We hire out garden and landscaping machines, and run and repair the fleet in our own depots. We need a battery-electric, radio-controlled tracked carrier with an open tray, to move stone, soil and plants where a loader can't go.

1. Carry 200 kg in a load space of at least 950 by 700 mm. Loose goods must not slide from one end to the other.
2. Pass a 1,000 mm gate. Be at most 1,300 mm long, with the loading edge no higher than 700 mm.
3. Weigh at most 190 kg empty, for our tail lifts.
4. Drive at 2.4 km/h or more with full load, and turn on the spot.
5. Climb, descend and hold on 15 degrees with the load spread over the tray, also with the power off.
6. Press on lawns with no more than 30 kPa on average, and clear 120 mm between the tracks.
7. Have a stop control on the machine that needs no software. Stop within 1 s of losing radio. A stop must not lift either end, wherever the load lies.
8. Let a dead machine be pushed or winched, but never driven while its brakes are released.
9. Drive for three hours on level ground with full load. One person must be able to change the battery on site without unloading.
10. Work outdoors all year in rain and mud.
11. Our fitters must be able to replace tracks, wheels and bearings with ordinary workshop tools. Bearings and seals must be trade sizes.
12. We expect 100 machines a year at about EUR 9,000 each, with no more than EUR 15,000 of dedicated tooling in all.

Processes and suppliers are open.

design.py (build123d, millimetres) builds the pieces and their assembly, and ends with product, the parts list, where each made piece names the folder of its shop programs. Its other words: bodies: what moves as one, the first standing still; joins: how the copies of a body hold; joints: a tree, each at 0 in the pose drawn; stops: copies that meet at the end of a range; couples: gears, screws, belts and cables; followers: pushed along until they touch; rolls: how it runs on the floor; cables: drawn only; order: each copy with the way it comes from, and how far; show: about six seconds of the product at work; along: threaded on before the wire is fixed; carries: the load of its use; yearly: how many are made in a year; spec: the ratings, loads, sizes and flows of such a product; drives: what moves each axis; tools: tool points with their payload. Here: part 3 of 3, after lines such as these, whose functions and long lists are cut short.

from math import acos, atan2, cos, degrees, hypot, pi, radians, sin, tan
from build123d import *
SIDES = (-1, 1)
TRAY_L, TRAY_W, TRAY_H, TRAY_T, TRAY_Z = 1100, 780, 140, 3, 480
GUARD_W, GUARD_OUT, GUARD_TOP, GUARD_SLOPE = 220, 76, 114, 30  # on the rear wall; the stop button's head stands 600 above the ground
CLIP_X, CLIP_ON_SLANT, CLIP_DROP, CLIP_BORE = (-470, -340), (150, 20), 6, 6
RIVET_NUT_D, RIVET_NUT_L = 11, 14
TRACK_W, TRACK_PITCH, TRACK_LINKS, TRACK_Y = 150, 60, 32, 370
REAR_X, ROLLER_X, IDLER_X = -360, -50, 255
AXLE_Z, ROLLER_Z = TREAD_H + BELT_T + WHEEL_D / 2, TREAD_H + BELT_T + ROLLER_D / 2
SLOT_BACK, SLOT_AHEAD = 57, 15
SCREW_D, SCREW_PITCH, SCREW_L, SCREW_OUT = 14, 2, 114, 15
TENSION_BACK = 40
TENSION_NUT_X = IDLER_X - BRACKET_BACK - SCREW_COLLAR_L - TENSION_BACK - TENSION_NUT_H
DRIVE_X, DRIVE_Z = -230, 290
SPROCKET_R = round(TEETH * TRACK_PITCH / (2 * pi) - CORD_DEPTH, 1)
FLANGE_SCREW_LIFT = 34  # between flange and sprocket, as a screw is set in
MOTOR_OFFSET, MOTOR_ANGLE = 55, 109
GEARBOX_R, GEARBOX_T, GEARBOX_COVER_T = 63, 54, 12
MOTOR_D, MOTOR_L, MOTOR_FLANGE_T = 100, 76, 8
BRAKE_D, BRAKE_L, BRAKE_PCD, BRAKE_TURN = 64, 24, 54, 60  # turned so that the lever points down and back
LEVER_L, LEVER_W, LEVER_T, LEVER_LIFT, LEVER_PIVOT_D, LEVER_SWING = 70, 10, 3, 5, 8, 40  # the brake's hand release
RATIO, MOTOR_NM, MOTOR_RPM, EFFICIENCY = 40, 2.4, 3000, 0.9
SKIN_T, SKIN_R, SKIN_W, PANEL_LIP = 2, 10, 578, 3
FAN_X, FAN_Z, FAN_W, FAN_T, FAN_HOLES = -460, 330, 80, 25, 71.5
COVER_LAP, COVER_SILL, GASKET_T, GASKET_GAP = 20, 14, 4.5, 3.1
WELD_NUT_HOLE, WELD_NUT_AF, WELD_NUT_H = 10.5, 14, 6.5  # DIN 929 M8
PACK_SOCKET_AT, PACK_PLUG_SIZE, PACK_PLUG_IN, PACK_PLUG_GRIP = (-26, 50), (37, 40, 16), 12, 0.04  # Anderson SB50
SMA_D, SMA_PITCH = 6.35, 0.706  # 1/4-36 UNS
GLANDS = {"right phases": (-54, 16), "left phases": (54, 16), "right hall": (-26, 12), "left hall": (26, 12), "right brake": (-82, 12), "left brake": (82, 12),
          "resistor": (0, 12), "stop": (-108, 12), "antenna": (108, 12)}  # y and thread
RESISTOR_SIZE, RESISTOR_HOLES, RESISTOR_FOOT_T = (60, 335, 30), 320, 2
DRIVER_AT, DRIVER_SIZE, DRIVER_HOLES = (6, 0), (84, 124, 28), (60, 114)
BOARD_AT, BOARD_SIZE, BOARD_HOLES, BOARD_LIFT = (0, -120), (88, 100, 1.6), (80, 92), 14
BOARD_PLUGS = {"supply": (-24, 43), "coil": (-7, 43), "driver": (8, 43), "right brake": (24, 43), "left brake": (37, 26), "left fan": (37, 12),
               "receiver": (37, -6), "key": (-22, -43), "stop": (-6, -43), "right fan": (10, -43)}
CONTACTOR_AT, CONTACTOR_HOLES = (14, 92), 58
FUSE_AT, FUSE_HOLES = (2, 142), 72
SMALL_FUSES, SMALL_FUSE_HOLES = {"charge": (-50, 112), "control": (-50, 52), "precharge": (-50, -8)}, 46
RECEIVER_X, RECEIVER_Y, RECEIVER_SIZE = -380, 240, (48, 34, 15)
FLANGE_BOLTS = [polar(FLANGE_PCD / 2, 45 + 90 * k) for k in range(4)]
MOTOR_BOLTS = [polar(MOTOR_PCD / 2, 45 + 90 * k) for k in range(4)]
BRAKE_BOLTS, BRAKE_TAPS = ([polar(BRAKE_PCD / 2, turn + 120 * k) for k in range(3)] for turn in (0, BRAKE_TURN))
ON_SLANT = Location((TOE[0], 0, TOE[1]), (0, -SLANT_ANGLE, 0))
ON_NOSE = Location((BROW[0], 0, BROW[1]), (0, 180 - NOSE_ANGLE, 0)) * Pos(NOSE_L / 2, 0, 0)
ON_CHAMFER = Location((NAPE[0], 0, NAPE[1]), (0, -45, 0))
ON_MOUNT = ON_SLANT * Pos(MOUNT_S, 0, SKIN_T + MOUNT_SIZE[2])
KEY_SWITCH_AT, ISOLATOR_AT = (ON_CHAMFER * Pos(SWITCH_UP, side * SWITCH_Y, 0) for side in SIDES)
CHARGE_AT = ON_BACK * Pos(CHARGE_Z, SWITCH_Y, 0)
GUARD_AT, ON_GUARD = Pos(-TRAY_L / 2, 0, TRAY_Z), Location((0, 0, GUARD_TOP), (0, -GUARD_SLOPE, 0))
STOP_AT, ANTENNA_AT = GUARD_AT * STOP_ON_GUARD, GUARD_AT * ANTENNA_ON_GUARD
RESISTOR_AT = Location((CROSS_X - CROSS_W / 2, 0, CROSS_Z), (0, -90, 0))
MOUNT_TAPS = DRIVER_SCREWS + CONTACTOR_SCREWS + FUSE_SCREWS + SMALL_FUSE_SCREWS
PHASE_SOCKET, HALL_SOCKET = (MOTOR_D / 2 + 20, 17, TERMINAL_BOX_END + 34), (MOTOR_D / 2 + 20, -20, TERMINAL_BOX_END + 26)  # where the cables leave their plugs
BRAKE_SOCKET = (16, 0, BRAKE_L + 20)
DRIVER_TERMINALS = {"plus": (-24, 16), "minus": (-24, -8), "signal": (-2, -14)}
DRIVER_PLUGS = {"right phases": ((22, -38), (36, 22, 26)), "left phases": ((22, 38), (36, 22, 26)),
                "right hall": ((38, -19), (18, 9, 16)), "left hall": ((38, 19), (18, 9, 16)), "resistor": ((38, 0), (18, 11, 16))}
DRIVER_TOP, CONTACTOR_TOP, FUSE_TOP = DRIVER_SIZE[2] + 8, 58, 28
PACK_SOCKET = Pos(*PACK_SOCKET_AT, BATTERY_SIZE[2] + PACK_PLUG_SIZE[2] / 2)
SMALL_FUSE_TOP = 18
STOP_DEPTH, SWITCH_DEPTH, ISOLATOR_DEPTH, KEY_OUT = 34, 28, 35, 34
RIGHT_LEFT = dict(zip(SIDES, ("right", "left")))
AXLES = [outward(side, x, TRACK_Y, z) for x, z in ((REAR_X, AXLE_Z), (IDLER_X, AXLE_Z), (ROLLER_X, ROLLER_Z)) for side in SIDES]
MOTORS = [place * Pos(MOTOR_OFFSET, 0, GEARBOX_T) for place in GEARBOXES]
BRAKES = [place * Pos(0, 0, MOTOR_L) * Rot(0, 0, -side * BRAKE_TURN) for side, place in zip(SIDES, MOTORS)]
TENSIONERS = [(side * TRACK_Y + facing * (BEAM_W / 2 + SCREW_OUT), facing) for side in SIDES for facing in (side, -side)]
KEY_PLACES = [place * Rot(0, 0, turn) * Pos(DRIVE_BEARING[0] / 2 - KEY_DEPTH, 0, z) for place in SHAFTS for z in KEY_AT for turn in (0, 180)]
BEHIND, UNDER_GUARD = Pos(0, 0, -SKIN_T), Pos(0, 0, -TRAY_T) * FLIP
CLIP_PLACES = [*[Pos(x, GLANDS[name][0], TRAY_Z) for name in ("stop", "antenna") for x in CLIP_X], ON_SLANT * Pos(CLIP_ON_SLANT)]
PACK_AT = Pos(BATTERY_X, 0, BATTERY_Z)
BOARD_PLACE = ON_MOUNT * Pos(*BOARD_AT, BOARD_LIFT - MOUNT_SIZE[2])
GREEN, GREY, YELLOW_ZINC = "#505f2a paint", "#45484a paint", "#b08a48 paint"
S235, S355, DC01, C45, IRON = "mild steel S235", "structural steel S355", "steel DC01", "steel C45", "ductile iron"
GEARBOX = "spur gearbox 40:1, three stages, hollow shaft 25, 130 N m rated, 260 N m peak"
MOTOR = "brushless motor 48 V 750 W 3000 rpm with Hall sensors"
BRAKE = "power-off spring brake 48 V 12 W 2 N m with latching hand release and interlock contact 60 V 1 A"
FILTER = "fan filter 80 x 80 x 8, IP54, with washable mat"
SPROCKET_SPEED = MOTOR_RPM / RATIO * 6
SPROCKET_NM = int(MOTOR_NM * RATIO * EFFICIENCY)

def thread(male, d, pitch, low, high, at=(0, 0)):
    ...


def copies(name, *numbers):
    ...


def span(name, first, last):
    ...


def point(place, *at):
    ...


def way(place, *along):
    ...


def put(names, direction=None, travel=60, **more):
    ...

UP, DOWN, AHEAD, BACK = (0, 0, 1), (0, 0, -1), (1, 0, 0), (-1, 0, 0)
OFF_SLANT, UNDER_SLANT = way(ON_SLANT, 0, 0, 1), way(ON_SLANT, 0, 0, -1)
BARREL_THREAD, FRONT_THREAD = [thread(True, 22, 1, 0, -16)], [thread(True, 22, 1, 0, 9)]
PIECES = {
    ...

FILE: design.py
    "Track": {"bought": "rubber track belt 150 x 60 x 32 with steel cords and links", "material": "rubber", "finish": "#2f2a2c rubber", "grams": 8000},
    "Wheel bearing outer": {"bought": "BEARING 6204"}, "Wheel bearing inner": {"bought": "BEARING 6204"},
    "Drive bearing outer": {"bought": "BEARING 6205"}, "Drive bearing inner": {"bought": "BEARING 6205"},
    "Wheel circlip": {"bought": "circlip DIN 472 47 x 1.75", "material": "spring steel", "finish": "blackened steel", "flexible": True},
    "Housing circlip": {"bought": "circlip DIN 472 52 x 2", "material": "spring steel", "finish": "blackened steel", "flexible": True},
    "Shaft circlip": {"bought": "circlip DIN 471 25 x 1.2", "material": "spring steel", "finish": "blackened steel", "flexible": True},
    "Lip seal": {"bought": "shaft lip seal DIN 3760 32 x 45 x 7 NBR", "material": "rubber NBR", "finish": "black rubber", "grams": 10},
    "Key": {"bought": "parallel key DIN 6885 A 8 x 7 x 36", "material": "steel C45", "finish": "steel"},
    "Gearbox flange": {"bought": GEARBOX, "material": "aluminium A380", "finish": "aluminium", "grams": 500,
                       "threads": [thread(False, 8, 1.25, 0, 19, at) for at in FLANGE_BOLTS]},
    "Gearbox case": {"bought": GEARBOX, "material": "aluminium A380", "finish": "black paint", "grams": 2000,
                     "threads": [thread(False, 5, 0.8, GEARBOX_T, GEARBOX_T - 12, (x + MOTOR_OFFSET, y)) for x, y in MOTOR_BOLTS]},
    "Gearbox output": {"bought": GEARBOX, "material": "steel", "finish": "steel", "grams": 950},
    "Gearbox input": {"bought": GEARBOX, "material": "steel", "finish": "steel", "grams": 50},
    "Motor": {"bought": MOTOR, "material": "steel", "finish": "black paint", "grams": 2500,
              "threads": [thread(False, 4, 0.7, MOTOR_L, MOTOR_L - 9, at) for at in BRAKE_TAPS]},
    "Motor rotor": {"bought": MOTOR, "material": "steel", "finish": "steel", "grams": 1000},
    "Brake": {"bought": BRAKE, "material": "steel", "finish": "black paint", "grams": 450},
    "Brake disc": {"bought": BRAKE, "material": "steel", "finish": "steel", "grams": 60},
    "Brake lever": {"bought": BRAKE, "material": "steel", "finish": "red paint", "grams": 25},
    "Brake resistor": {"bought": "brake resistor 4.7 ohm 600 W, aluminium case, IP65", "material": "aluminium", "finish": "black paint", "grams": 1000},
    "Battery": {"bought": "lithium-ion battery pack 13S 48 V 35 Ah with 100 A common-port BMS protection, thermistor, two handles and SB50 socket",
                "material": "ABS", "finish": "#24456e plastic", "grams": 11000},
    "Battery plug": {"bought": "two-pole battery plug SB50 for 10 mm2, 50 A rated, 120 A peak", "material": "PC", "finish": "#24456e plastic", "grams": 45},
    "Cover gasket": {"bought": "self-adhesive EPDM foam tape 20 x 4.5, closed-cell, 25 kPa at 25 %", "material": "foam", "finish": "black foam"},
    "Battery strap": {"bought": "webbing strap 25 mm with cam buckle", "material": "fabric", "finish": "black fabric", "grams": 45},
    "Motor driver": {"bought": "two-channel brushless motor driver 48 V, 2 x 25 A, limited to 40 A peak, with 55 V 15 A brake chopper", "material": "aluminium", "finish": "aluminium", "grams": 450},
    "Contactor": {"bought": "DC contactor 100 A, coil 48 V 5 W", "material": "PBT-GF30", "finish": "black plastic", "grams": 190},
    "Main fuse": {"bought": "MIDI fuse 80 A 58 V in its holder", "material": "PA6-GF30", "finish": "black plastic", "grams": 50},
    "Control fuse": {"bought": "MINI blade fuse 5 A 58 V in its holder", "material": "PA6", "finish": "black plastic", "grams": 12},
    "Charge fuse": {"bought": "MINI blade fuse 10 A 58 V in its holder", "material": "PA6", "finish": "black plastic", "grams": 12},
    "Precharge fuse": {"bought": "MINI blade fuse 2 A 58 V in its holder", "material": "PA6", "finish": "black plastic", "grams": 12},
    "Fan": {"bought": "fan 80 x 80 x 25, 12 V 2 W, IP55", "material": "PBT-GF30", "finish": "black plastic", "grams": 85},
    "Fan filter": {"bought": FILTER, "material": "ABS", "finish": "black plastic", "grams": 14},
    "Filter mat": {"bought": FILTER, "material": "foam", "finish": "black foam", "grams": 2},
    "Stop button": {"bought": "emergency stop switch 22 mm, latching, normally closed, 60 V 3 A, IP67", "material": "PA6", "finish": "red plastic", "grams": 50, "threads": BARREL_THREAD},
    "Key switch": {"bought": "key switch 22 mm, 60 V 3 A", "material": "zinc", "finish": "chrome", "grams": 60, "threads": FRONT_THREAD},
    "Charge socket": {"bought": "charge socket 22 mm with cap, two sunk poles, 60 V 10 A", "material": "PA6", "finish": "black plastic", "grams": 25, "threads": FRONT_THREAD},
    "Isolator": {"bought": "battery isolator switch 60 V 100 A", "material": "PA6-GF30", "finish": "red plastic", "grams": 110, "threads": [thread(True, 22, 1, 0, 14)]},
    "Panel nut": {"bought": "panel nut M22 x 1", "material": "brass", "finish": "nickel", "threads": [thread(False, 22, 1, 0, 4)]},
    "Antenna": {"bought": "stub antenna 2.4 GHz on an RP-SMA bulkhead socket", "material": "TPE", "finish": "black plastic", "grams": 12, "threads": [thread(True, SMA_D, SMA_PITCH, 0, -10)]},
    "Receiver": {"bought": "radio receiver 2.4 GHz, 5 V 0.2 W, with fail-safe", "material": "ABS", "finish": "black plastic", "grams": 18},
    "Rivet nut": {"bought": "flush rivet nut M8", "material": "steel", "finish": "zinc steel", "threads": [thread(False, 8, 1.25, 0, -RIVET_NUT_L)]},
    "Large gland": {"bought": "GLAND M16"}, "Small gland": {"bought": "GLAND M12"},
    "Cable clip": {"bought": "self-adhesive cable clip 20 x 20 for 3 to 6 mm", "material": "PA6", "finish": "black plastic", "grams": 2},
    "Axle bolt": {"bought": "ISO4017 M12x30", "finish": YELLOW_ZINC},
    "Axle washer": {"bought": "wedge-locking washer pair DIN 25201 M12, wide", "material": "steel", "finish": YELLOW_ZINC},
    "Tension nut": {"bought": "ISO4032 M14", "finish": "blackened steel"}, "Sprocket bolt": {"bought": "ISO4017 M10x25"},
    "Flange screw": {"bought": "ISO4762 M8x30", "finish": "blackened steel"}, "Motor screw": {"bought": "ISO4762 M5x16"},
    "Brake screw": {"bought": "ISO4762 M4x30", "finish": "blackened steel"},
    "Rivet bush": {"bought": "round rivet bush M5 for 2 mm sheet", "material": "steel", "finish": "zinc steel", "threads": [thread(False, 5, 0.8, GASKET_GAP, -SKIN_T)]},
    "Plate stud": {"bought": "STUD M5x16"}, "Standoff": {"bought": "STANDOFF M3x14"},
    "Housing screw": {"bought": "ISO4762 M8x20"}, "Housing washer": {"bought": "ISO7089 M8"}, "Resistor screw": {"bought": "ISO4762 M5x8", "finish": "zinc steel"},
    "Housing nut": {"bought": "hexagon weld nut DIN 929 M8", "material": S235, "finish": GREEN, "threads": [thread(False, 8, 1.25, 0, WELD_NUT_H)]},
    "Fan screw": {"bought": "TAPPING 4.8x19", "finish": "zinc steel"},
    "Antenna nut": {"bought": "SMA nut 1/4-36", "material": "brass", "finish": "nickel", "threads": [thread(False, SMA_D, SMA_PITCH, 0, 2)]},
    "Plate nut": {"bought": "ISO7040 M5"}, "Board screw": {"bought": "ISO7045 M3x6"}, "Equipment screw": {"bought": "ISO4762 M4x8"},
    "Cover screw": {"bought": "ISO7380 M5x8"}, "Stand screw": {"bought": "ISO4762 M8x30", "finish": "zinc steel"},
    "Stand washer": {"bought": "ISO7089 M8", "finish": "zinc steel"}, "Stand nut": {"bought": "ISO7040 M8"},
    "Tray bolt": {"bought": "ISO4017 M8x30", "finish": "zinc steel"}, "Tray washer": {"bought": "ISO7089 M8", "finish": "zinc steel"}, "Tray nut": {"bought": "ISO7040 M8"},
}

# Welds are MAG: butt welds at the rails' mitres, the beams and the seams of the housing's skin, fillet welds elsewhere; tight all round on the housing, stitched on other sheet.
# Cut edges of sheet are broken before coating: small pieces are tumbled, and long ones brushed to 0.3 in the flat, which is not drawn
# Screws in tapped holes are set with medium thread locker; the axle bolts have wedge-locking washers, and through bolts nylon-insert nuts.
# Rivet nuts and bushes are drawn without the bulge that setting gives them
BODIES, JOINTS, STOPS, COUPLES, FOLLOWERS, MOTOR_DRIVES = {"frame": []}, [], [], [], [], []
JOINS = [["Front towing eye-1", "Front rail-1", "weld"], ["Housing front-1", "Housing back-1", "weld"], ["Divider-1", "Tray-1", "weld"], ["Stop guard-1", "Tray-1", "weld"],
         ["Gland plate-1", "Housing front-1", "weld"], ["Battery saddle-1", "Housing front-1", "weld"], ["Battery saddle-1", "Housing back-1", "weld"],
         *[[name, "Bulkhead-1", "weld"] for name in span("Housing nut", 1, 4)],
         ["Battery strap-1", "Battery-1", "tie"], ["Battery strap-1", "Battery saddle-1", "tie"],  # drawn tight by its cam buckle
         ["Battery plug-1", "Battery-1", "press"],  # by the springs of its contacts
         *[[name, "Housing back-1", "crimp"] for name in span("Rivet bush", 1, 6)],
         *[[name, "Front rail-1", "crimp"] for name in span("Rivet nut", 1, 4)],
         *[[name, "Housing front-1", "press"] for name in span("Plate stud", 1, 4)],
         *[[name, "Equipment plate-1", "press"] for name in span("Standoff", 1, 4)],
         ["Receiver-1", "Housing front-1", "glue"], ["Cover gasket-1", "Housing back-1", "glue"],  # these and the clips on adhesive tape
         *[[name, "Tray-1", "glue"] for name in span("Cable clip", 1, 4)], ["Cable clip-5", "Housing front-1", "glue"]]
FRAME_STEPS, RUNNING_GEAR_STEPS, DRIVE_STEPS, FAN_STEPS = {}, [], [], []
for n, side in enumerate(SIDES, 1):
    hand, out, inn = RIGHT_LEFT[side], (0, side, 0), (0, -side, 0)
    plate, rail, beam_n = f"{hand.title()} side plate-1", f"{hand.title()} rail-1", f"Beam-{n}"
    pair, gussets, ribs = (2 * n - 1, 2 * n), [*span("Gusset", 2 * n - 1, 2 * n), f"Front gusset-{n}"], span("Beam rib", 3 * n - 2, 3 * n)
    JOINS += [[a, b, "weld"] for a, b in (
        (rail, "Front rail-1"), (f"Corner plate-{n}", rail), (f"Corner plate-{n}", "Front rail-1"), (plate, rail),
        (plate, "Cross tube-1"), (plate, "Rear towing plate-1"), (plate, "Bulkhead-1"), (f"Deck bracket-{n}", rail), (f"Stand lug-{n}", rail),
        (beam_n, plate), *[(g, other) for g in gussets for other in (plate, beam_n)], (f"Rail knee-{n}", rail), (f"Rail knee-{n}", plate),
        *[(r, beam_n) for r in ribs], *[(f"Tension lug-{k}", beam_n) for k in pair], *[(f"Tension screw-{k}", f"Tension bracket-{k}") for k in pair],
        (f"Side post-{n}", plate), (f"Side post-{n}", rail), (f"Housing side-{n}", "Housing front-1"), (f"Housing side-{n}", "Housing back-1"),
        (f"Top bar-{n}", f"Stand-{n}"), (f"Tray stiffener-{n}", "Tray-1"))]
    JOINS += [[f"Battery pad-{n}", "Battery saddle-1", "glue"], [f"Sprocket-{n}", f"Drive shaft-{n}", "press"],
              [f"Lip seal-{n}", f"Bearing housing-{n}", "press"], [f"Housing circlip-{n}", f"Bearing housing-{n}", "snap"], [f"Shaft circlip-{n}", f"Drive shaft-{n}", "snap"],
              *[[f"Drive bearing inner-{k}", f"Drive shaft-{n}", "press"] for k in pair]]
    FRAME_STEPS[hand] = [put(f"Corner plate-{n}", DOWN), put(f"Deck bracket-{n}", UP), put(f"Stand lug-{n}", UP), put(plate, out), put(f"Rail knee-{n}", DOWN), put(f"Side post-{n}", inn),
                         {"group": f"{hand} beam", "steps": [put(beam_n), put(ribs, DOWN, 80), put(f"Tension lug-{pair[0]}", out), put(f"Tension lug-{pair[1]}", inn)]},
                         put(f"@{hand} beam", out), put(gussets, out)]

    # The drive: motor, gearbox, keyed shaft and sprocket
    sprocket_n, rotor_n, slide, release = f"{hand} sprocket", f"{hand} rotor", f"{hand} tension slide", f"{hand} brake release"
    keys = range(4 * n - 3, 4 * n + 1)
    BODIES[sprocket_n] = [f"{name}-{n}" for name in ("Sprocket", "Drive shaft", "Shaft spacer", "Shaft circlip", "End washer", "Sprocket bolt", "Gearbox output")]
    BODIES[sprocket_n] += copies("Key", *keys) + copies("Drive bearing inner", *pair)
    BODIES[rotor_n] = [f"Motor rotor-{n}", f"Gearbox input-{n}", f"Brake disc-{n}"]
    JOINTS += [{"name": sprocket_n, "type": "hinge", "on": "frame", "moves": sprocket_n, "at": [DRIVE_X, side * TRACK_Y, DRIVE_Z], "axis": [0, 1, 0]},
               {"name": rotor_n, "type": "hinge", "on": "frame", "moves": rotor_n, "at": point(MOTORS[n - 1], 0, 0, MOTOR_L / 2), "axis": [0, 1, 0]}]
    BODIES[release] = [f"Brake lever-{n}"]
    JOINTS += [{"name": release, "type": "hinge", "on": "frame", "moves": release, "at": point(BRAKES[n - 1], 0, 0, BRAKE_L + LEVER_LIFT), "axis": list(inn),
                "range": [0, LEVER_SWING], "holds_by": [f"Brake lever-{n}", f"Brake-{n}"]}]
    STOPS += [{"joint": release, "at": angle, "between": [f"Brake lever-{n}", f"Brake-{n}"]} for angle in (0, LEVER_SWING)]
    COUPLES += [{"follows": rotor_n, "drive": sprocket_n, "ratio": -RATIO, "between": [f"Gearbox input-{n}", f"Gearbox output-{n}"], "unit": True}]
    MOTOR_DRIVES += [{"joint": sprocket_n, "by": [f"Motor-{n}", f"Motor rotor-{n}"], "rated": SPROCKET_NM, "peak": 2 * SPROCKET_NM, "speed": SPROCKET_SPEED, "brake": True}]
    # The sprocket is pressed on at the bench, with the shaft's inner end on the anvil. The flange screws are then set in behind it,
    # and driven straight through its windows, two at a time, with a sixth of a turn between
    flange_screws = [put(name, path=[[0, side * FLANGE_SCREW_LIFT, 0], [SPROCKET_R * v for v in aside]])
                     for name, aside in zip(span("Flange screw", 4 * n - 3, 4 * n), (BACK, DOWN, AHEAD, UP)[::-side])]
    DRIVE_STEPS += [
        {"group": f"{hand} shaft", "steps": [
            put(f"Drive shaft-{n}"), put([f"Drive bearing outer-{pair[0]}", f"Drive bearing inner-{pair[0]}"], inn, 110), put(f"Shaft spacer-{n}", inn, 110),
            put([f"Drive bearing outer-{pair[1]}", f"Drive bearing inner-{pair[1]}"], inn, 80), put(f"Shaft circlip-{n}", inn)]},
        {"group": f"{hand} bearing unit", "steps": [
            put(f"Bearing housing-{n}"), put(f"@{hand} shaft", inn, 120), put(f"Housing circlip-{n}", inn), put(f"Lip seal-{n}", out),
            *[put(f"Key-{k}", way(KEY_PLACES[k - 1], 1, 0, 0)) for k in keys],
            put(f"Sprocket-{n}", out), put(f"End washer-{n}", out), put(f"Sprocket bolt-{n}", out)]},
        put(f"@{hand} bearing unit", out, 190), put([f"Gearbox {part}-{n}" for part in ("flange", "case", "output", "input")], inn),
        *flange_screws, put([f"Motor-{n}", f"Motor rotor-{n}"], inn), put(span("Motor screw", 4 * n - 3, 4 * n), inn, 90),
        put([f"Brake-{n}", f"Brake disc-{n}", f"Brake lever-{n}"], inn, 30), put(span("Brake screw", 3 * n - 2, 3 * n), inn, 100)]

    BODIES[slide] = copies("Tension bracket", *pair) + copies("Tension screw", *pair)
    JOINTS += [{"name": slide, "type": "slide", "on": "frame", "moves": slide, "at": [IDLER_X, side * TRACK_Y, AXLE_Z], "axis": [1, 0, 0], "range": [-TENSION_BACK, SLOT_AHEAD]}]
    STOPS += [{"joint": slide, "at": SLOT_AHEAD, "between": [f"Axle bolt-{2 * n + 3}", beam_n]}]
    outer_nut, inner_nut, run_up = f"{hand} tension nut", f"{hand} inner tension nut", TENSION_BACK * 360 / SCREW_PITCH
    for k, adjuster, limits in zip(pair, (outer_nut, inner_nut), ({"range": [-SLOT_AHEAD * 360 / SCREW_PITCH, run_up], "after": {inner_nut: run_up}}, {"range": [0, run_up]})):
        BODIES[adjuster] = [f"Tension nut-{k}"]
        JOINTS += [{"name": adjuster, "type": "screw", "pitch": SCREW_PITCH, "on": slide, "moves": adjuster, "at": [TENSION_NUT_X, TENSIONERS[k - 1][0], AXLE_Z], "axis": [1, 0, 0], **limits}]
        STOPS += [{"joint": adjuster, "at": run_up, "between": [f"Tension screw-{k}", f"Tension nut-{k}"]}]
        RUNNING_GEAR_STEPS += [{"group": f"tensioner {k}", "steps": [put(f"Tension bracket-{k}"), put(f"Tension screw-{k}", BACK), put(f"Tension nut-{k}", BACK, 80)]},
                               put(f"@tensioner {k}", AHEAD)]
    STOPS += [{"joint": inner_nut, "at": 0, "between": [f"Tension nut-{pair[1]}", f"Tension lug-{pair[1]}"]}]
    FOLLOWERS += [{"joint": slide, "between": [f"Tension nut-{pair[0]}", f"Tension lug-{pair[0]}"], "toward": -1}]

    for k, name, disc in ((n, "rear wheel", f"Wheel-{n}"), (n + 2, "idler", f"Wheel-{n + 2}"), (n + 4, "roller", f"Roller-{n}")):
        joint, two, on = f"{hand} {name}", (2 * k - 1, 2 * k), slide if name == "idler" else "frame"
        BODIES[joint] = [disc, f"Wheel circlip-{k}", *copies("Wheel bearing outer", *two)]
        BODIES[on] += [f"Axle-{k}", f"Wheel spacer-{k}", *copies("Axle collar", *two), *copies("Wheel bearing inner", *two), *copies("Axle bolt", *two), *copies("Axle washer", *two)]
        JOINTS += [{"name": joint, "type": "hinge", "on": on, "moves": joint, "at": point(AXLES[k - 1], 0, 0, 0), "axis": [0, 1, 0]}]
        COUPLES += [{"follows": joint, "drive": sprocket_n, "between": [disc, f"Sprocket-{n}"], "belt": f"Track-{n}"}]
        JOINS += [[f"Wheel circlip-{k}", disc, "snap"], *[[ring_n, disc, "press"] for ring_n in copies("Wheel bearing outer", *two)],
                  *[[collar_n, f"Axle-{k}", "press"] for collar_n in copies("Axle collar", *two)]]
        RUNNING_GEAR_STEPS += [
            {"group": joint, "steps": [
                put(disc), put([f"Wheel bearing outer-{two[0]}", f"Wheel bearing inner-{two[0]}"], out),
                {"group": f"{joint} axle", "steps": [put(f"Axle-{k}"), put(f"Axle collar-{two[1]}", inn)]}, put(f"@{joint} axle", inn, 80), put(f"Wheel spacer-{k}", out),
                put([f"Wheel bearing outer-{two[1]}", f"Wheel bearing inner-{two[1]}"], out), put(f"Wheel circlip-{k}", out), put(f"Axle collar-{two[0]}", out)]},
            put(f"@{joint}", DOWN, 130), put(f"Axle washer-{two[0]}", out), put(f"Axle bolt-{two[0]}", out), put(f"Axle washer-{two[1]}", inn), put(f"Axle bolt-{two[1]}", inn)]
    FAN_STEPS += [put([f"Fan filter-{n}", f"Filter mat-{n}"], path=[[0, -side * 110, 0], [-130, 0, 0]]), put(f"Fan-{n}", path=[[0, -side * 110, 0], [-130, 0, 0]]),
                  put(span("Fan screw", 4 * n - 3, 4 * n), out)]

OFF_NOSE = way(ON_NOSE, 0, 0, 1)
OFF_CHAMFER = way(ON_CHAMFER, 0, 0, 1)
OFF_GUARD = way(ON_GUARD, 0, 0, 1)
ORDER = [
    put("Front rail-1"), put("Front towing eye-1", AHEAD), put("Right rail-1", (0, -1, 0)), put("Left rail-1", (0, 1, 0)),
    *FRAME_STEPS["right"], put("Cross tube-1", DOWN), put("Rear towing plate-1", DOWN),
    {"group": "bulkhead", "steps": [put("Bulkhead-1"), put(span("Housing nut", 1, 4), UNDER_SLANT)]}, put("@bulkhead", BACK),
    *FRAME_STEPS["left"], put(span("Rivet nut", 1, 4), UP), put("Brake resistor-1", BACK), put(span("Resistor screw", 1, 2), BACK),
    *RUNNING_GEAR_STEPS, *DRIVE_STEPS,
    put("Track-1", in_place="wound"), put("Track-2", in_place="wound"),  # endless: levered on from the side with the idler run back
    {"group": "housing", "steps": [
        put("Housing back-1"), put(copies("Rivet bush", 1, 2, 4, 5), BACK), put(copies("Rivet bush", 3, 6), OFF_CHAMFER),
        {"group": "housing front", "steps": [put("Housing front-1"), put("Gland plate-1", way(ON_NOSE, 0, 0, -1)), put(span("Plate stud", 1, 4), UNDER_SLANT)]},
        put("@housing front", AHEAD), put("Battery saddle-1", path=[[0, 0, 35], [-140, 0, 0]]),
        put("Housing side-1", (0, -1, 0)), put("Housing side-2", (0, 1, 0)),
        put("Key switch-1", path=[way(ON_CHAMFER, 0, 0, -38), [0, 90, 0], [-140, 0, 0]]),
        put("Isolator-1", path=[way(ON_CHAMFER, 0, 0, -38), [0, -90, 0], [-140, 0, 0]]), put(span("Panel nut", 1, 2), OFF_CHAMFER),
        put("Charge socket-1", path=[[15, 0, 0], [0, 0, 30], [0, -90, 0], [-80, 0, 0]]), put("Panel nut-3", BACK), *FAN_STEPS,
        put("Receiver-1", path=[[0, 0, -20], [0, -80, 0], [-200, 0, 0]]), put(span("Large gland", 1, 2) + span("Small gland", 1, 7), OFF_NOSE),
        put("Cable clip-5", UNDER_SLANT)]},
    put("@housing", OFF_SLANT, 120), put(span("Housing washer", 1, 4), OFF_SLANT, 200), put(span("Housing screw", 1, 4), OFF_SLANT, 200),
    {"group": "electrics", "steps": [
        put("Equipment plate-1"), put(span("Standoff", 1, 4), UNDER_SLANT),
        put(["Motor driver-1", "Contactor-1", "Main fuse-1", "Control fuse-1", "Charge fuse-1", "Precharge fuse-1", "Control board-1"], OFF_SLANT),
        put(span("Equipment screw", 1, len(MOUNT_TAPS)) + span("Board screw", 1, 4), OFF_SLANT)]},
    put("@electrics", path=[way(ON_SLANT, 0, 0, 30), [-260, 0, 0]]), put(span("Plate nut", 1, 4), OFF_SLANT, 200),
    put(span("Battery pad", 1, 2), path=[[0, 0, 10], [-120, 0, 0]]), put("Cover gasket-1", OFF_CHAMFER),
    *[step for n in (1, 2) for step in ({"group": f"stand {n}", "steps": [put(f"Stand-{n}"), put(f"Top bar-{n}", UP)]}, put(f"@stand {n}", UP))],
    put(span("Stand washer", 1, 6), UP), put(span("Stand screw", 1, 6), UP), put(span("Stand nut", 1, 2), DOWN, 30),
    {"group": "tray", "steps": [put("Tray-1"), put("Divider-1", UP, 150), put(span("Tray stiffener", 1, 2), DOWN), put("Stop guard-1", BACK),
                                put(["Stop button-1", "Antenna-1"], OFF_GUARD), put("Panel nut-4", path=[way(ON_GUARD, 0, 0, -32), [0, 0, -80]]),
                                put("Antenna nut-1", path=[way(ON_GUARD, 0, 0, -12), [0, 0, -90]]), put(span("Cable clip", 1, 4), DOWN)]},
    put("@tray", UP), put(span("Tray washer", 1, 4), UP), put(span("Tray bolt", 1, 4), UP), put(span("Tray washer", 5, 8), DOWN, 30), put(span("Tray nut", 1, 4), DOWN, 30),
    # Battery and cover go in last, the way they are changed: from behind, with the tray on
    put("Battery strap-1", in_place="threaded"), put("Battery-1", BACK, 140), put("Battery plug-1", path=[[0, 20, 0], [-100, 0, 0]]),
    put("Service cover-1", path=[way(ON_CHAMFER, 0, 0, 8), [-160, 0, 0]]), put(copies("Cover screw", 3, 6), OFF_CHAMFER), put(copies("Cover screw", 1, 2, 4, 5), BACK),
]

WORLD = Location()


def via(place, at, along=None):
    """A point of a cable in that frame, with the way in which it runs there."""
    return ["frame", point(place, *at), *([way(place, *along)] if along else [])]


def mount(*at):
    return via(ON_MOUNT, at)


def free(*at):
    return via(WORLD, at)


def plug(name, along=UP, pin=0):
    u, v = BOARD_PLUGS[name]
    return via(BOARD_PLACE, (u + pin, v, BOARD_SIZE[2]), along)


def on_driver(name, along=DOWN, off=(0, 0, 0)):
    u, v = DRIVER_TERMINALS[name]
    return via(ON_MOUNT * Pos(DRIVER_AT), (u + off[0], v + off[1], DRIVER_TOP + off[2]), along)


def into_driver(name):
    """The end of a cable at one of the driver's angled plugs."""
    (u, v), (_, width, height) = DRIVER_PLUGS[name]
    return via(ON_MOUNT * Pos(DRIVER_AT), (u, v, DRIVER_SIZE[2] + height - width / 2), BACK)


def on_fuse(name, side, along):
    return via(ON_MOUNT * Pos(SMALL_FUSES[name]), (0, side * 12, SMALL_FUSE_TOP), along)


def on_contactor(at, along):
    return via(ON_MOUNT * Pos(CONTACTOR_AT), at, along)


def on_battery_plug(side):
    return via(PACK_AT * PACK_SOCKET, (side * 8, PACK_PLUG_SIZE[1], 0), (0, 1, 0))


def through_gland(name):
    place = ON_NOSE * Pos(0, GLANDS[name][0], 0)
    return [via(place, (0, 0, 26), DOWN), via(place, (0, 0, -9), DOWN)]


def under_tray(name):
    return [via(WORLD, (x, GLANDS[name][0], TRAY_Z - CLIP_DROP), AHEAD) for x in CLIP_X]


def cable(d, colour, *through):
    return {"d": d, "finish": f"{colour} rubber", "through": list(through)}


# Rails
#   48 V power: lithium-ion pack, 54.6 V when full, 40 A rated and 80 A peak; 10 mm2 from its plug through main fuse, isolator and contactor to the driver, and straight back.
#   48 V control: from the isolator's side of the contactor, 5 A fuse for the lead, 3 A fuse on the control board (J1), key switch (J2); 0.8 A.
#   48 V safe: 48 V control through the stop button (J3) and both brakes' interlock contacts (J6, J5); feeds the contactor's coil, both brakes and the driver's precharge, whose lead has a 2 A fuse at the driver.
#   Charging: the socket hangs behind main fuse and isolator, on a 10 A fuse of its own; 2 x 1.5 mm2.
#   12 V: step-down converter on the board, for 100 V at its input; 0.5 A, for the fans.   5 V: regulator on the board, 0.1 A, for controller and receiver.
#   The controller's firmware is not part of this design.
# Loads and inputs
#   Motors, 20 A rated and 40 A peak each, which is the driver's limit: its two channels, 3 x 4 mm2. Hall sensors: the driver's inputs, 5 x 0.25 mm2.
#   Brake resistor, 12 A and 640 W: the driver's chopper, which takes what a full pack can't from 55 V on (550 W laden down 20 degrees); 2 x 1.5 mm2.
#   Contactor coil, 0.1 A: Q1, J4; 2 x 0.5 mm2. Fans, 0.17 A each: Q4, J7 and J8; 2 x 0.25 mm2.
#   Brakes, 0.25 A each: Q2, J5 and Q3, J6; 4 x 0.34 mm2, pins 1 and 2 for the coil, 3 and 4 for the interlock contact (0.7 A), which is open while the hand release is latched.
#   The right fan blows in through its grille and filter, the left one out.
#   Receiver: J9, 4 x 0.25 mm2, and a coaxial lead to the antenna. Driver's enable and two speed signals: J10, 4 x 0.25 mm2.
#   Plugs: supply JST VH, key Molex Micro-Fit, stop Molex Mini-Fit, coil JST XA 2, brakes JST XA 4, fans JST PH 2, receiver JST XH 4, driver JST PH 4.
#   Ring lugs, the board's plugs and the rubber boots over the studs are left out
#   Stop button: opens the safe rail, so that the contactor drops and both brakes close, at once through the 24 V clamp D2; 2 x 0.5 mm2. The transmitter's own stop does the same by radio.
ON_ISOLATOR, ON_FUSE = ISOLATOR_AT * BEHIND, ON_MOUNT * Pos(FUSE_AT)
CABLES = [
    cable(6.5, "red", on_battery_plug(1), free(-478, 124, 393), free(-420, 140, 394), via(ON_FUSE, (15, 0, FUSE_TOP), DOWN)),
    cable(6.5, "black", on_battery_plug(-1), free(-490, 142, 400), free(-440, 135, 409), free(-413, 69, 399), free(-415, 10, 384), on_driver("minus", DOWN, (0, 0, 4))),
    cable(6.5, "red", via(ON_FUSE, (-15, 2.5, FUSE_TOP - 5), (0, 1, 0)), free(-400, 196, 332), free(-445, 236, 350), via(ON_ISOLATOR, (-11, 0, -ISOLATOR_DEPTH), UP)),
    cable(6.5, "red", via(ON_ISOLATOR, (11, 0, -ISOLATOR_DEPTH), DOWN), free(-430, 222, 378), free(-388, 170, 378), on_contactor((11, 3, CONTACTOR_TOP - 5), (0, -1, 0))),
    cable(6.5, "red", on_contactor((-11, -3, CONTACTOR_TOP - 5), (0, -1, 0)), mount(-14, 52, 44), on_driver("plus", (0, -1, 0), (0, 3, 0))),
    cable(2, "red", on_contactor((11, 0, CONTACTOR_TOP), UP), mount(12, 80, 66), mount(-28, 68, 44), on_fuse("control", 1, DOWN)),
    cable(2, "red", on_fuse("control", -1, UP), mount(-44, 28, 32), mount(-38, -10, 38), mount(-38, -50, 34), plug("supply", DOWN, -4)),
    cable(2, "black", plug("supply"), mount(-24, -66, 32), mount(-20, -40, 38), on_driver("minus", (0, 1, 0), (0, -3, 0))),
    cable(2, "orange", on_driver("plus", BACK, (-3, 0, 0)), mount(-38, 11, 35), on_fuse("precharge", 1, DOWN)),
    cable(2, "orange", on_fuse("precharge", -1, UP), mount(-45, -34, 29), mount(-28, -59, 32), plug("supply", DOWN, 4)),
    cable(3, "red", on_contactor((11, 0, CONTACTOR_TOP), UP), mount(10, 100, 71), mount(-27, 104, 47), on_fuse("charge", -1, DOWN)),
    cable(3, "red", on_fuse("charge", 1, UP), free(-416, 147, 312), free(-410, 200, 293), free(-460, 238, 275), via(CHARGE_AT * BEHIND, (3, 0, -SWITCH_DEPTH), UP)),
    cable(3, "black", on_driver("minus", BACK, (-3, 0, -3)), free(-408, 30, 313), free(-412, 140, 312), free(-420, 202, 286), free(-460, 242, 268),
          via(CHARGE_AT * BEHIND, (-3, 0, -SWITCH_DEPTH), UP)),
    cable(4, "black", plug("key"), free(-403, -186, 330), free(-422, -216, 342), free(-462, -240, 370), via(KEY_SWITCH_AT * BEHIND, (0, 0, -SWITCH_DEPTH), UP)),
    cable(4, "yellow", via(STOP_AT, (0, 0, -STOP_DEPTH), DOWN), free(-562, -20, 505), free(-545, -70, 470), *under_tray("stop"), free(-280, -108, 464),
          *through_gland("stop"), mount(55, -135, 48), mount(14, -158, 46), plug("stop", DOWN)),
    cable(3, "black", via(ANTENNA_AT, (0, 0, -10), DOWN), free(-572, 92, 505), free(-545, 102, 472), *under_tray("antenna"), free(-280, 108, 458),
          *through_gland("antenna"), free(-354, 150, 414), via(WORLD, (RECEIVER_X + 14, RECEIVER_Y - RECEIVER_SIZE[1] / 2, 437), (0, 1, 0))),
    cable(3, "black", plug("right fan"), free(-382, -182, 356), free(-388, -230, 364), free(-398, -262, 360), via(WORLD, (FAN_X + FAN_W / 2, -268, 355), BACK)),
    cable(3, "black", plug("left fan"), mount(46, -98, 58), mount(55, -50, 78), mount(55, 60, 78), mount(55, 190, 76), free(-392, 250, 385), via(WORLD, (FAN_X + FAN_W / 2, 268, 355), BACK)),
    cable(4, "grey", plug("receiver"), mount(42, -114, 64), mount(52, -55, 89), mount(52, 60, 89), free(-388, 175, 429),
          via(WORLD, (RECEIVER_X - 8, RECEIVER_Y - RECEIVER_SIZE[1] / 2, 437), (0, 1, 0))),
    cable(4, "grey", plug("driver"), mount(6, -72, 50), mount(4, -44, 70), mount(4, -19, 58), on_driver("signal")),
    cable(4, "black", plug("coil"), mount(0, -71, 56), mount(24, -45, 78), mount(24, 40, 80), mount(17, 74, 70), on_contactor((0, -12, CONTACTOR_TOP - 8), DOWN)),
    cable(5.5, "white", via(RESISTOR_AT, (0, 100, RESISTOR_SIZE[2]), UP), free(-320, 99, 216), free(-344, 54, 292),
          via(CLIP_PLACES[-1], (0, 0, -CLIP_DROP), AHEAD), free(-279, 19, 371), free(-265, 9, 409), *through_gland("resistor"), into_driver("resistor")),
]
for n, side in enumerate(SIDES):
    hand = RIGHT_LEFT[side]
    to_board = [mount(50, -80, 44), mount(29, -77, 34)] if side < 0 else [mount(62, 70, 48), mount(58, 30, 67), mount(57, -48, 67), mount(41, -90, 42)]
    phases = [(-245, -111, 423), (-259, -71, 430)] if side < 0 else [(-281, 134, 405), (-263, 97, 424), (-273, 67, 430)]
    hall = [(-273, -132, 400), (-261, -69, 397), (-266, -36, 424)] if side < 0 else [(-240, 130, 432), (-222, 70, 450), (-252, 28, 444)]
    CABLES += [
        cable(10, "orange", via(MOTORS[n], PHASE_SOCKET, UP), *[free(*at) for at in phases], *through_gland(f"{hand} phases"), into_driver(f"{hand} phases")),
        cable(5, "grey", via(MOTORS[n], HALL_SOCKET, UP), *[free(*at) for at in hall], *through_gland(f"{hand} hall"), into_driver(f"{hand} hall")),
        cable(5, "black", via(BRAKES[n], BRAKE_SOCKET, UP), free(-246, side * 85, 374), free(-268, side * 82, 416), *through_gland(f"{hand} brake"), *to_board, plug(f"{hand} brake", DOWN)),
    ]

PAYLOAD_KG = 200
product = {
    "name": "Tracked platform carrier",
    "yearly": 100,
    "pieces": PIECES,
    "bodies": BODIES,
    "joins": JOINS,
    "joints": JOINTS,
    "stops": STOPS,
    "couples": COUPLES,
    "followers": FOLLOWERS,
    "drives": MOTOR_DRIVES,
    "tools": [{"on": "Tray-1", "at": [0, 0, TRAY_Z + TRAY_T], "payload_kg": PAYLOAD_KG}],
    "carries": [{"on": ["Tray-1"], "newtons": round(PAYLOAD_KG * 9.81)}],
    "cables": CABLES,
    "order": ORDER,
    "rolls": {"along": [1, 0, 0], "wheels": [["right rear wheel", "Wheel-1"], ["left rear wheel", "Wheel-2"]], "driven_by": "right rear wheel"},
    "show": [{"move": {"right sprocket": 540, "left sprocket": 540}, "seconds": 2.2},
             {"move": {"right sprocket": 630, "left sprocket": 810}, "seconds": 1},
             {"move": {"right sprocket": 540, "left sprocket": 540}, "seconds": 1},
             {"move": {"right sprocket": 0, "left sprocket": 0}, "seconds": 2.2}],
    "spec": {"size": [TRAY_L + GUARD_OUT, 2 * TRACK_Y + TRACK_W, TRAY_Z + TRAY_H], "grams": 173000, "volts": 48, "watts": 1500},
}
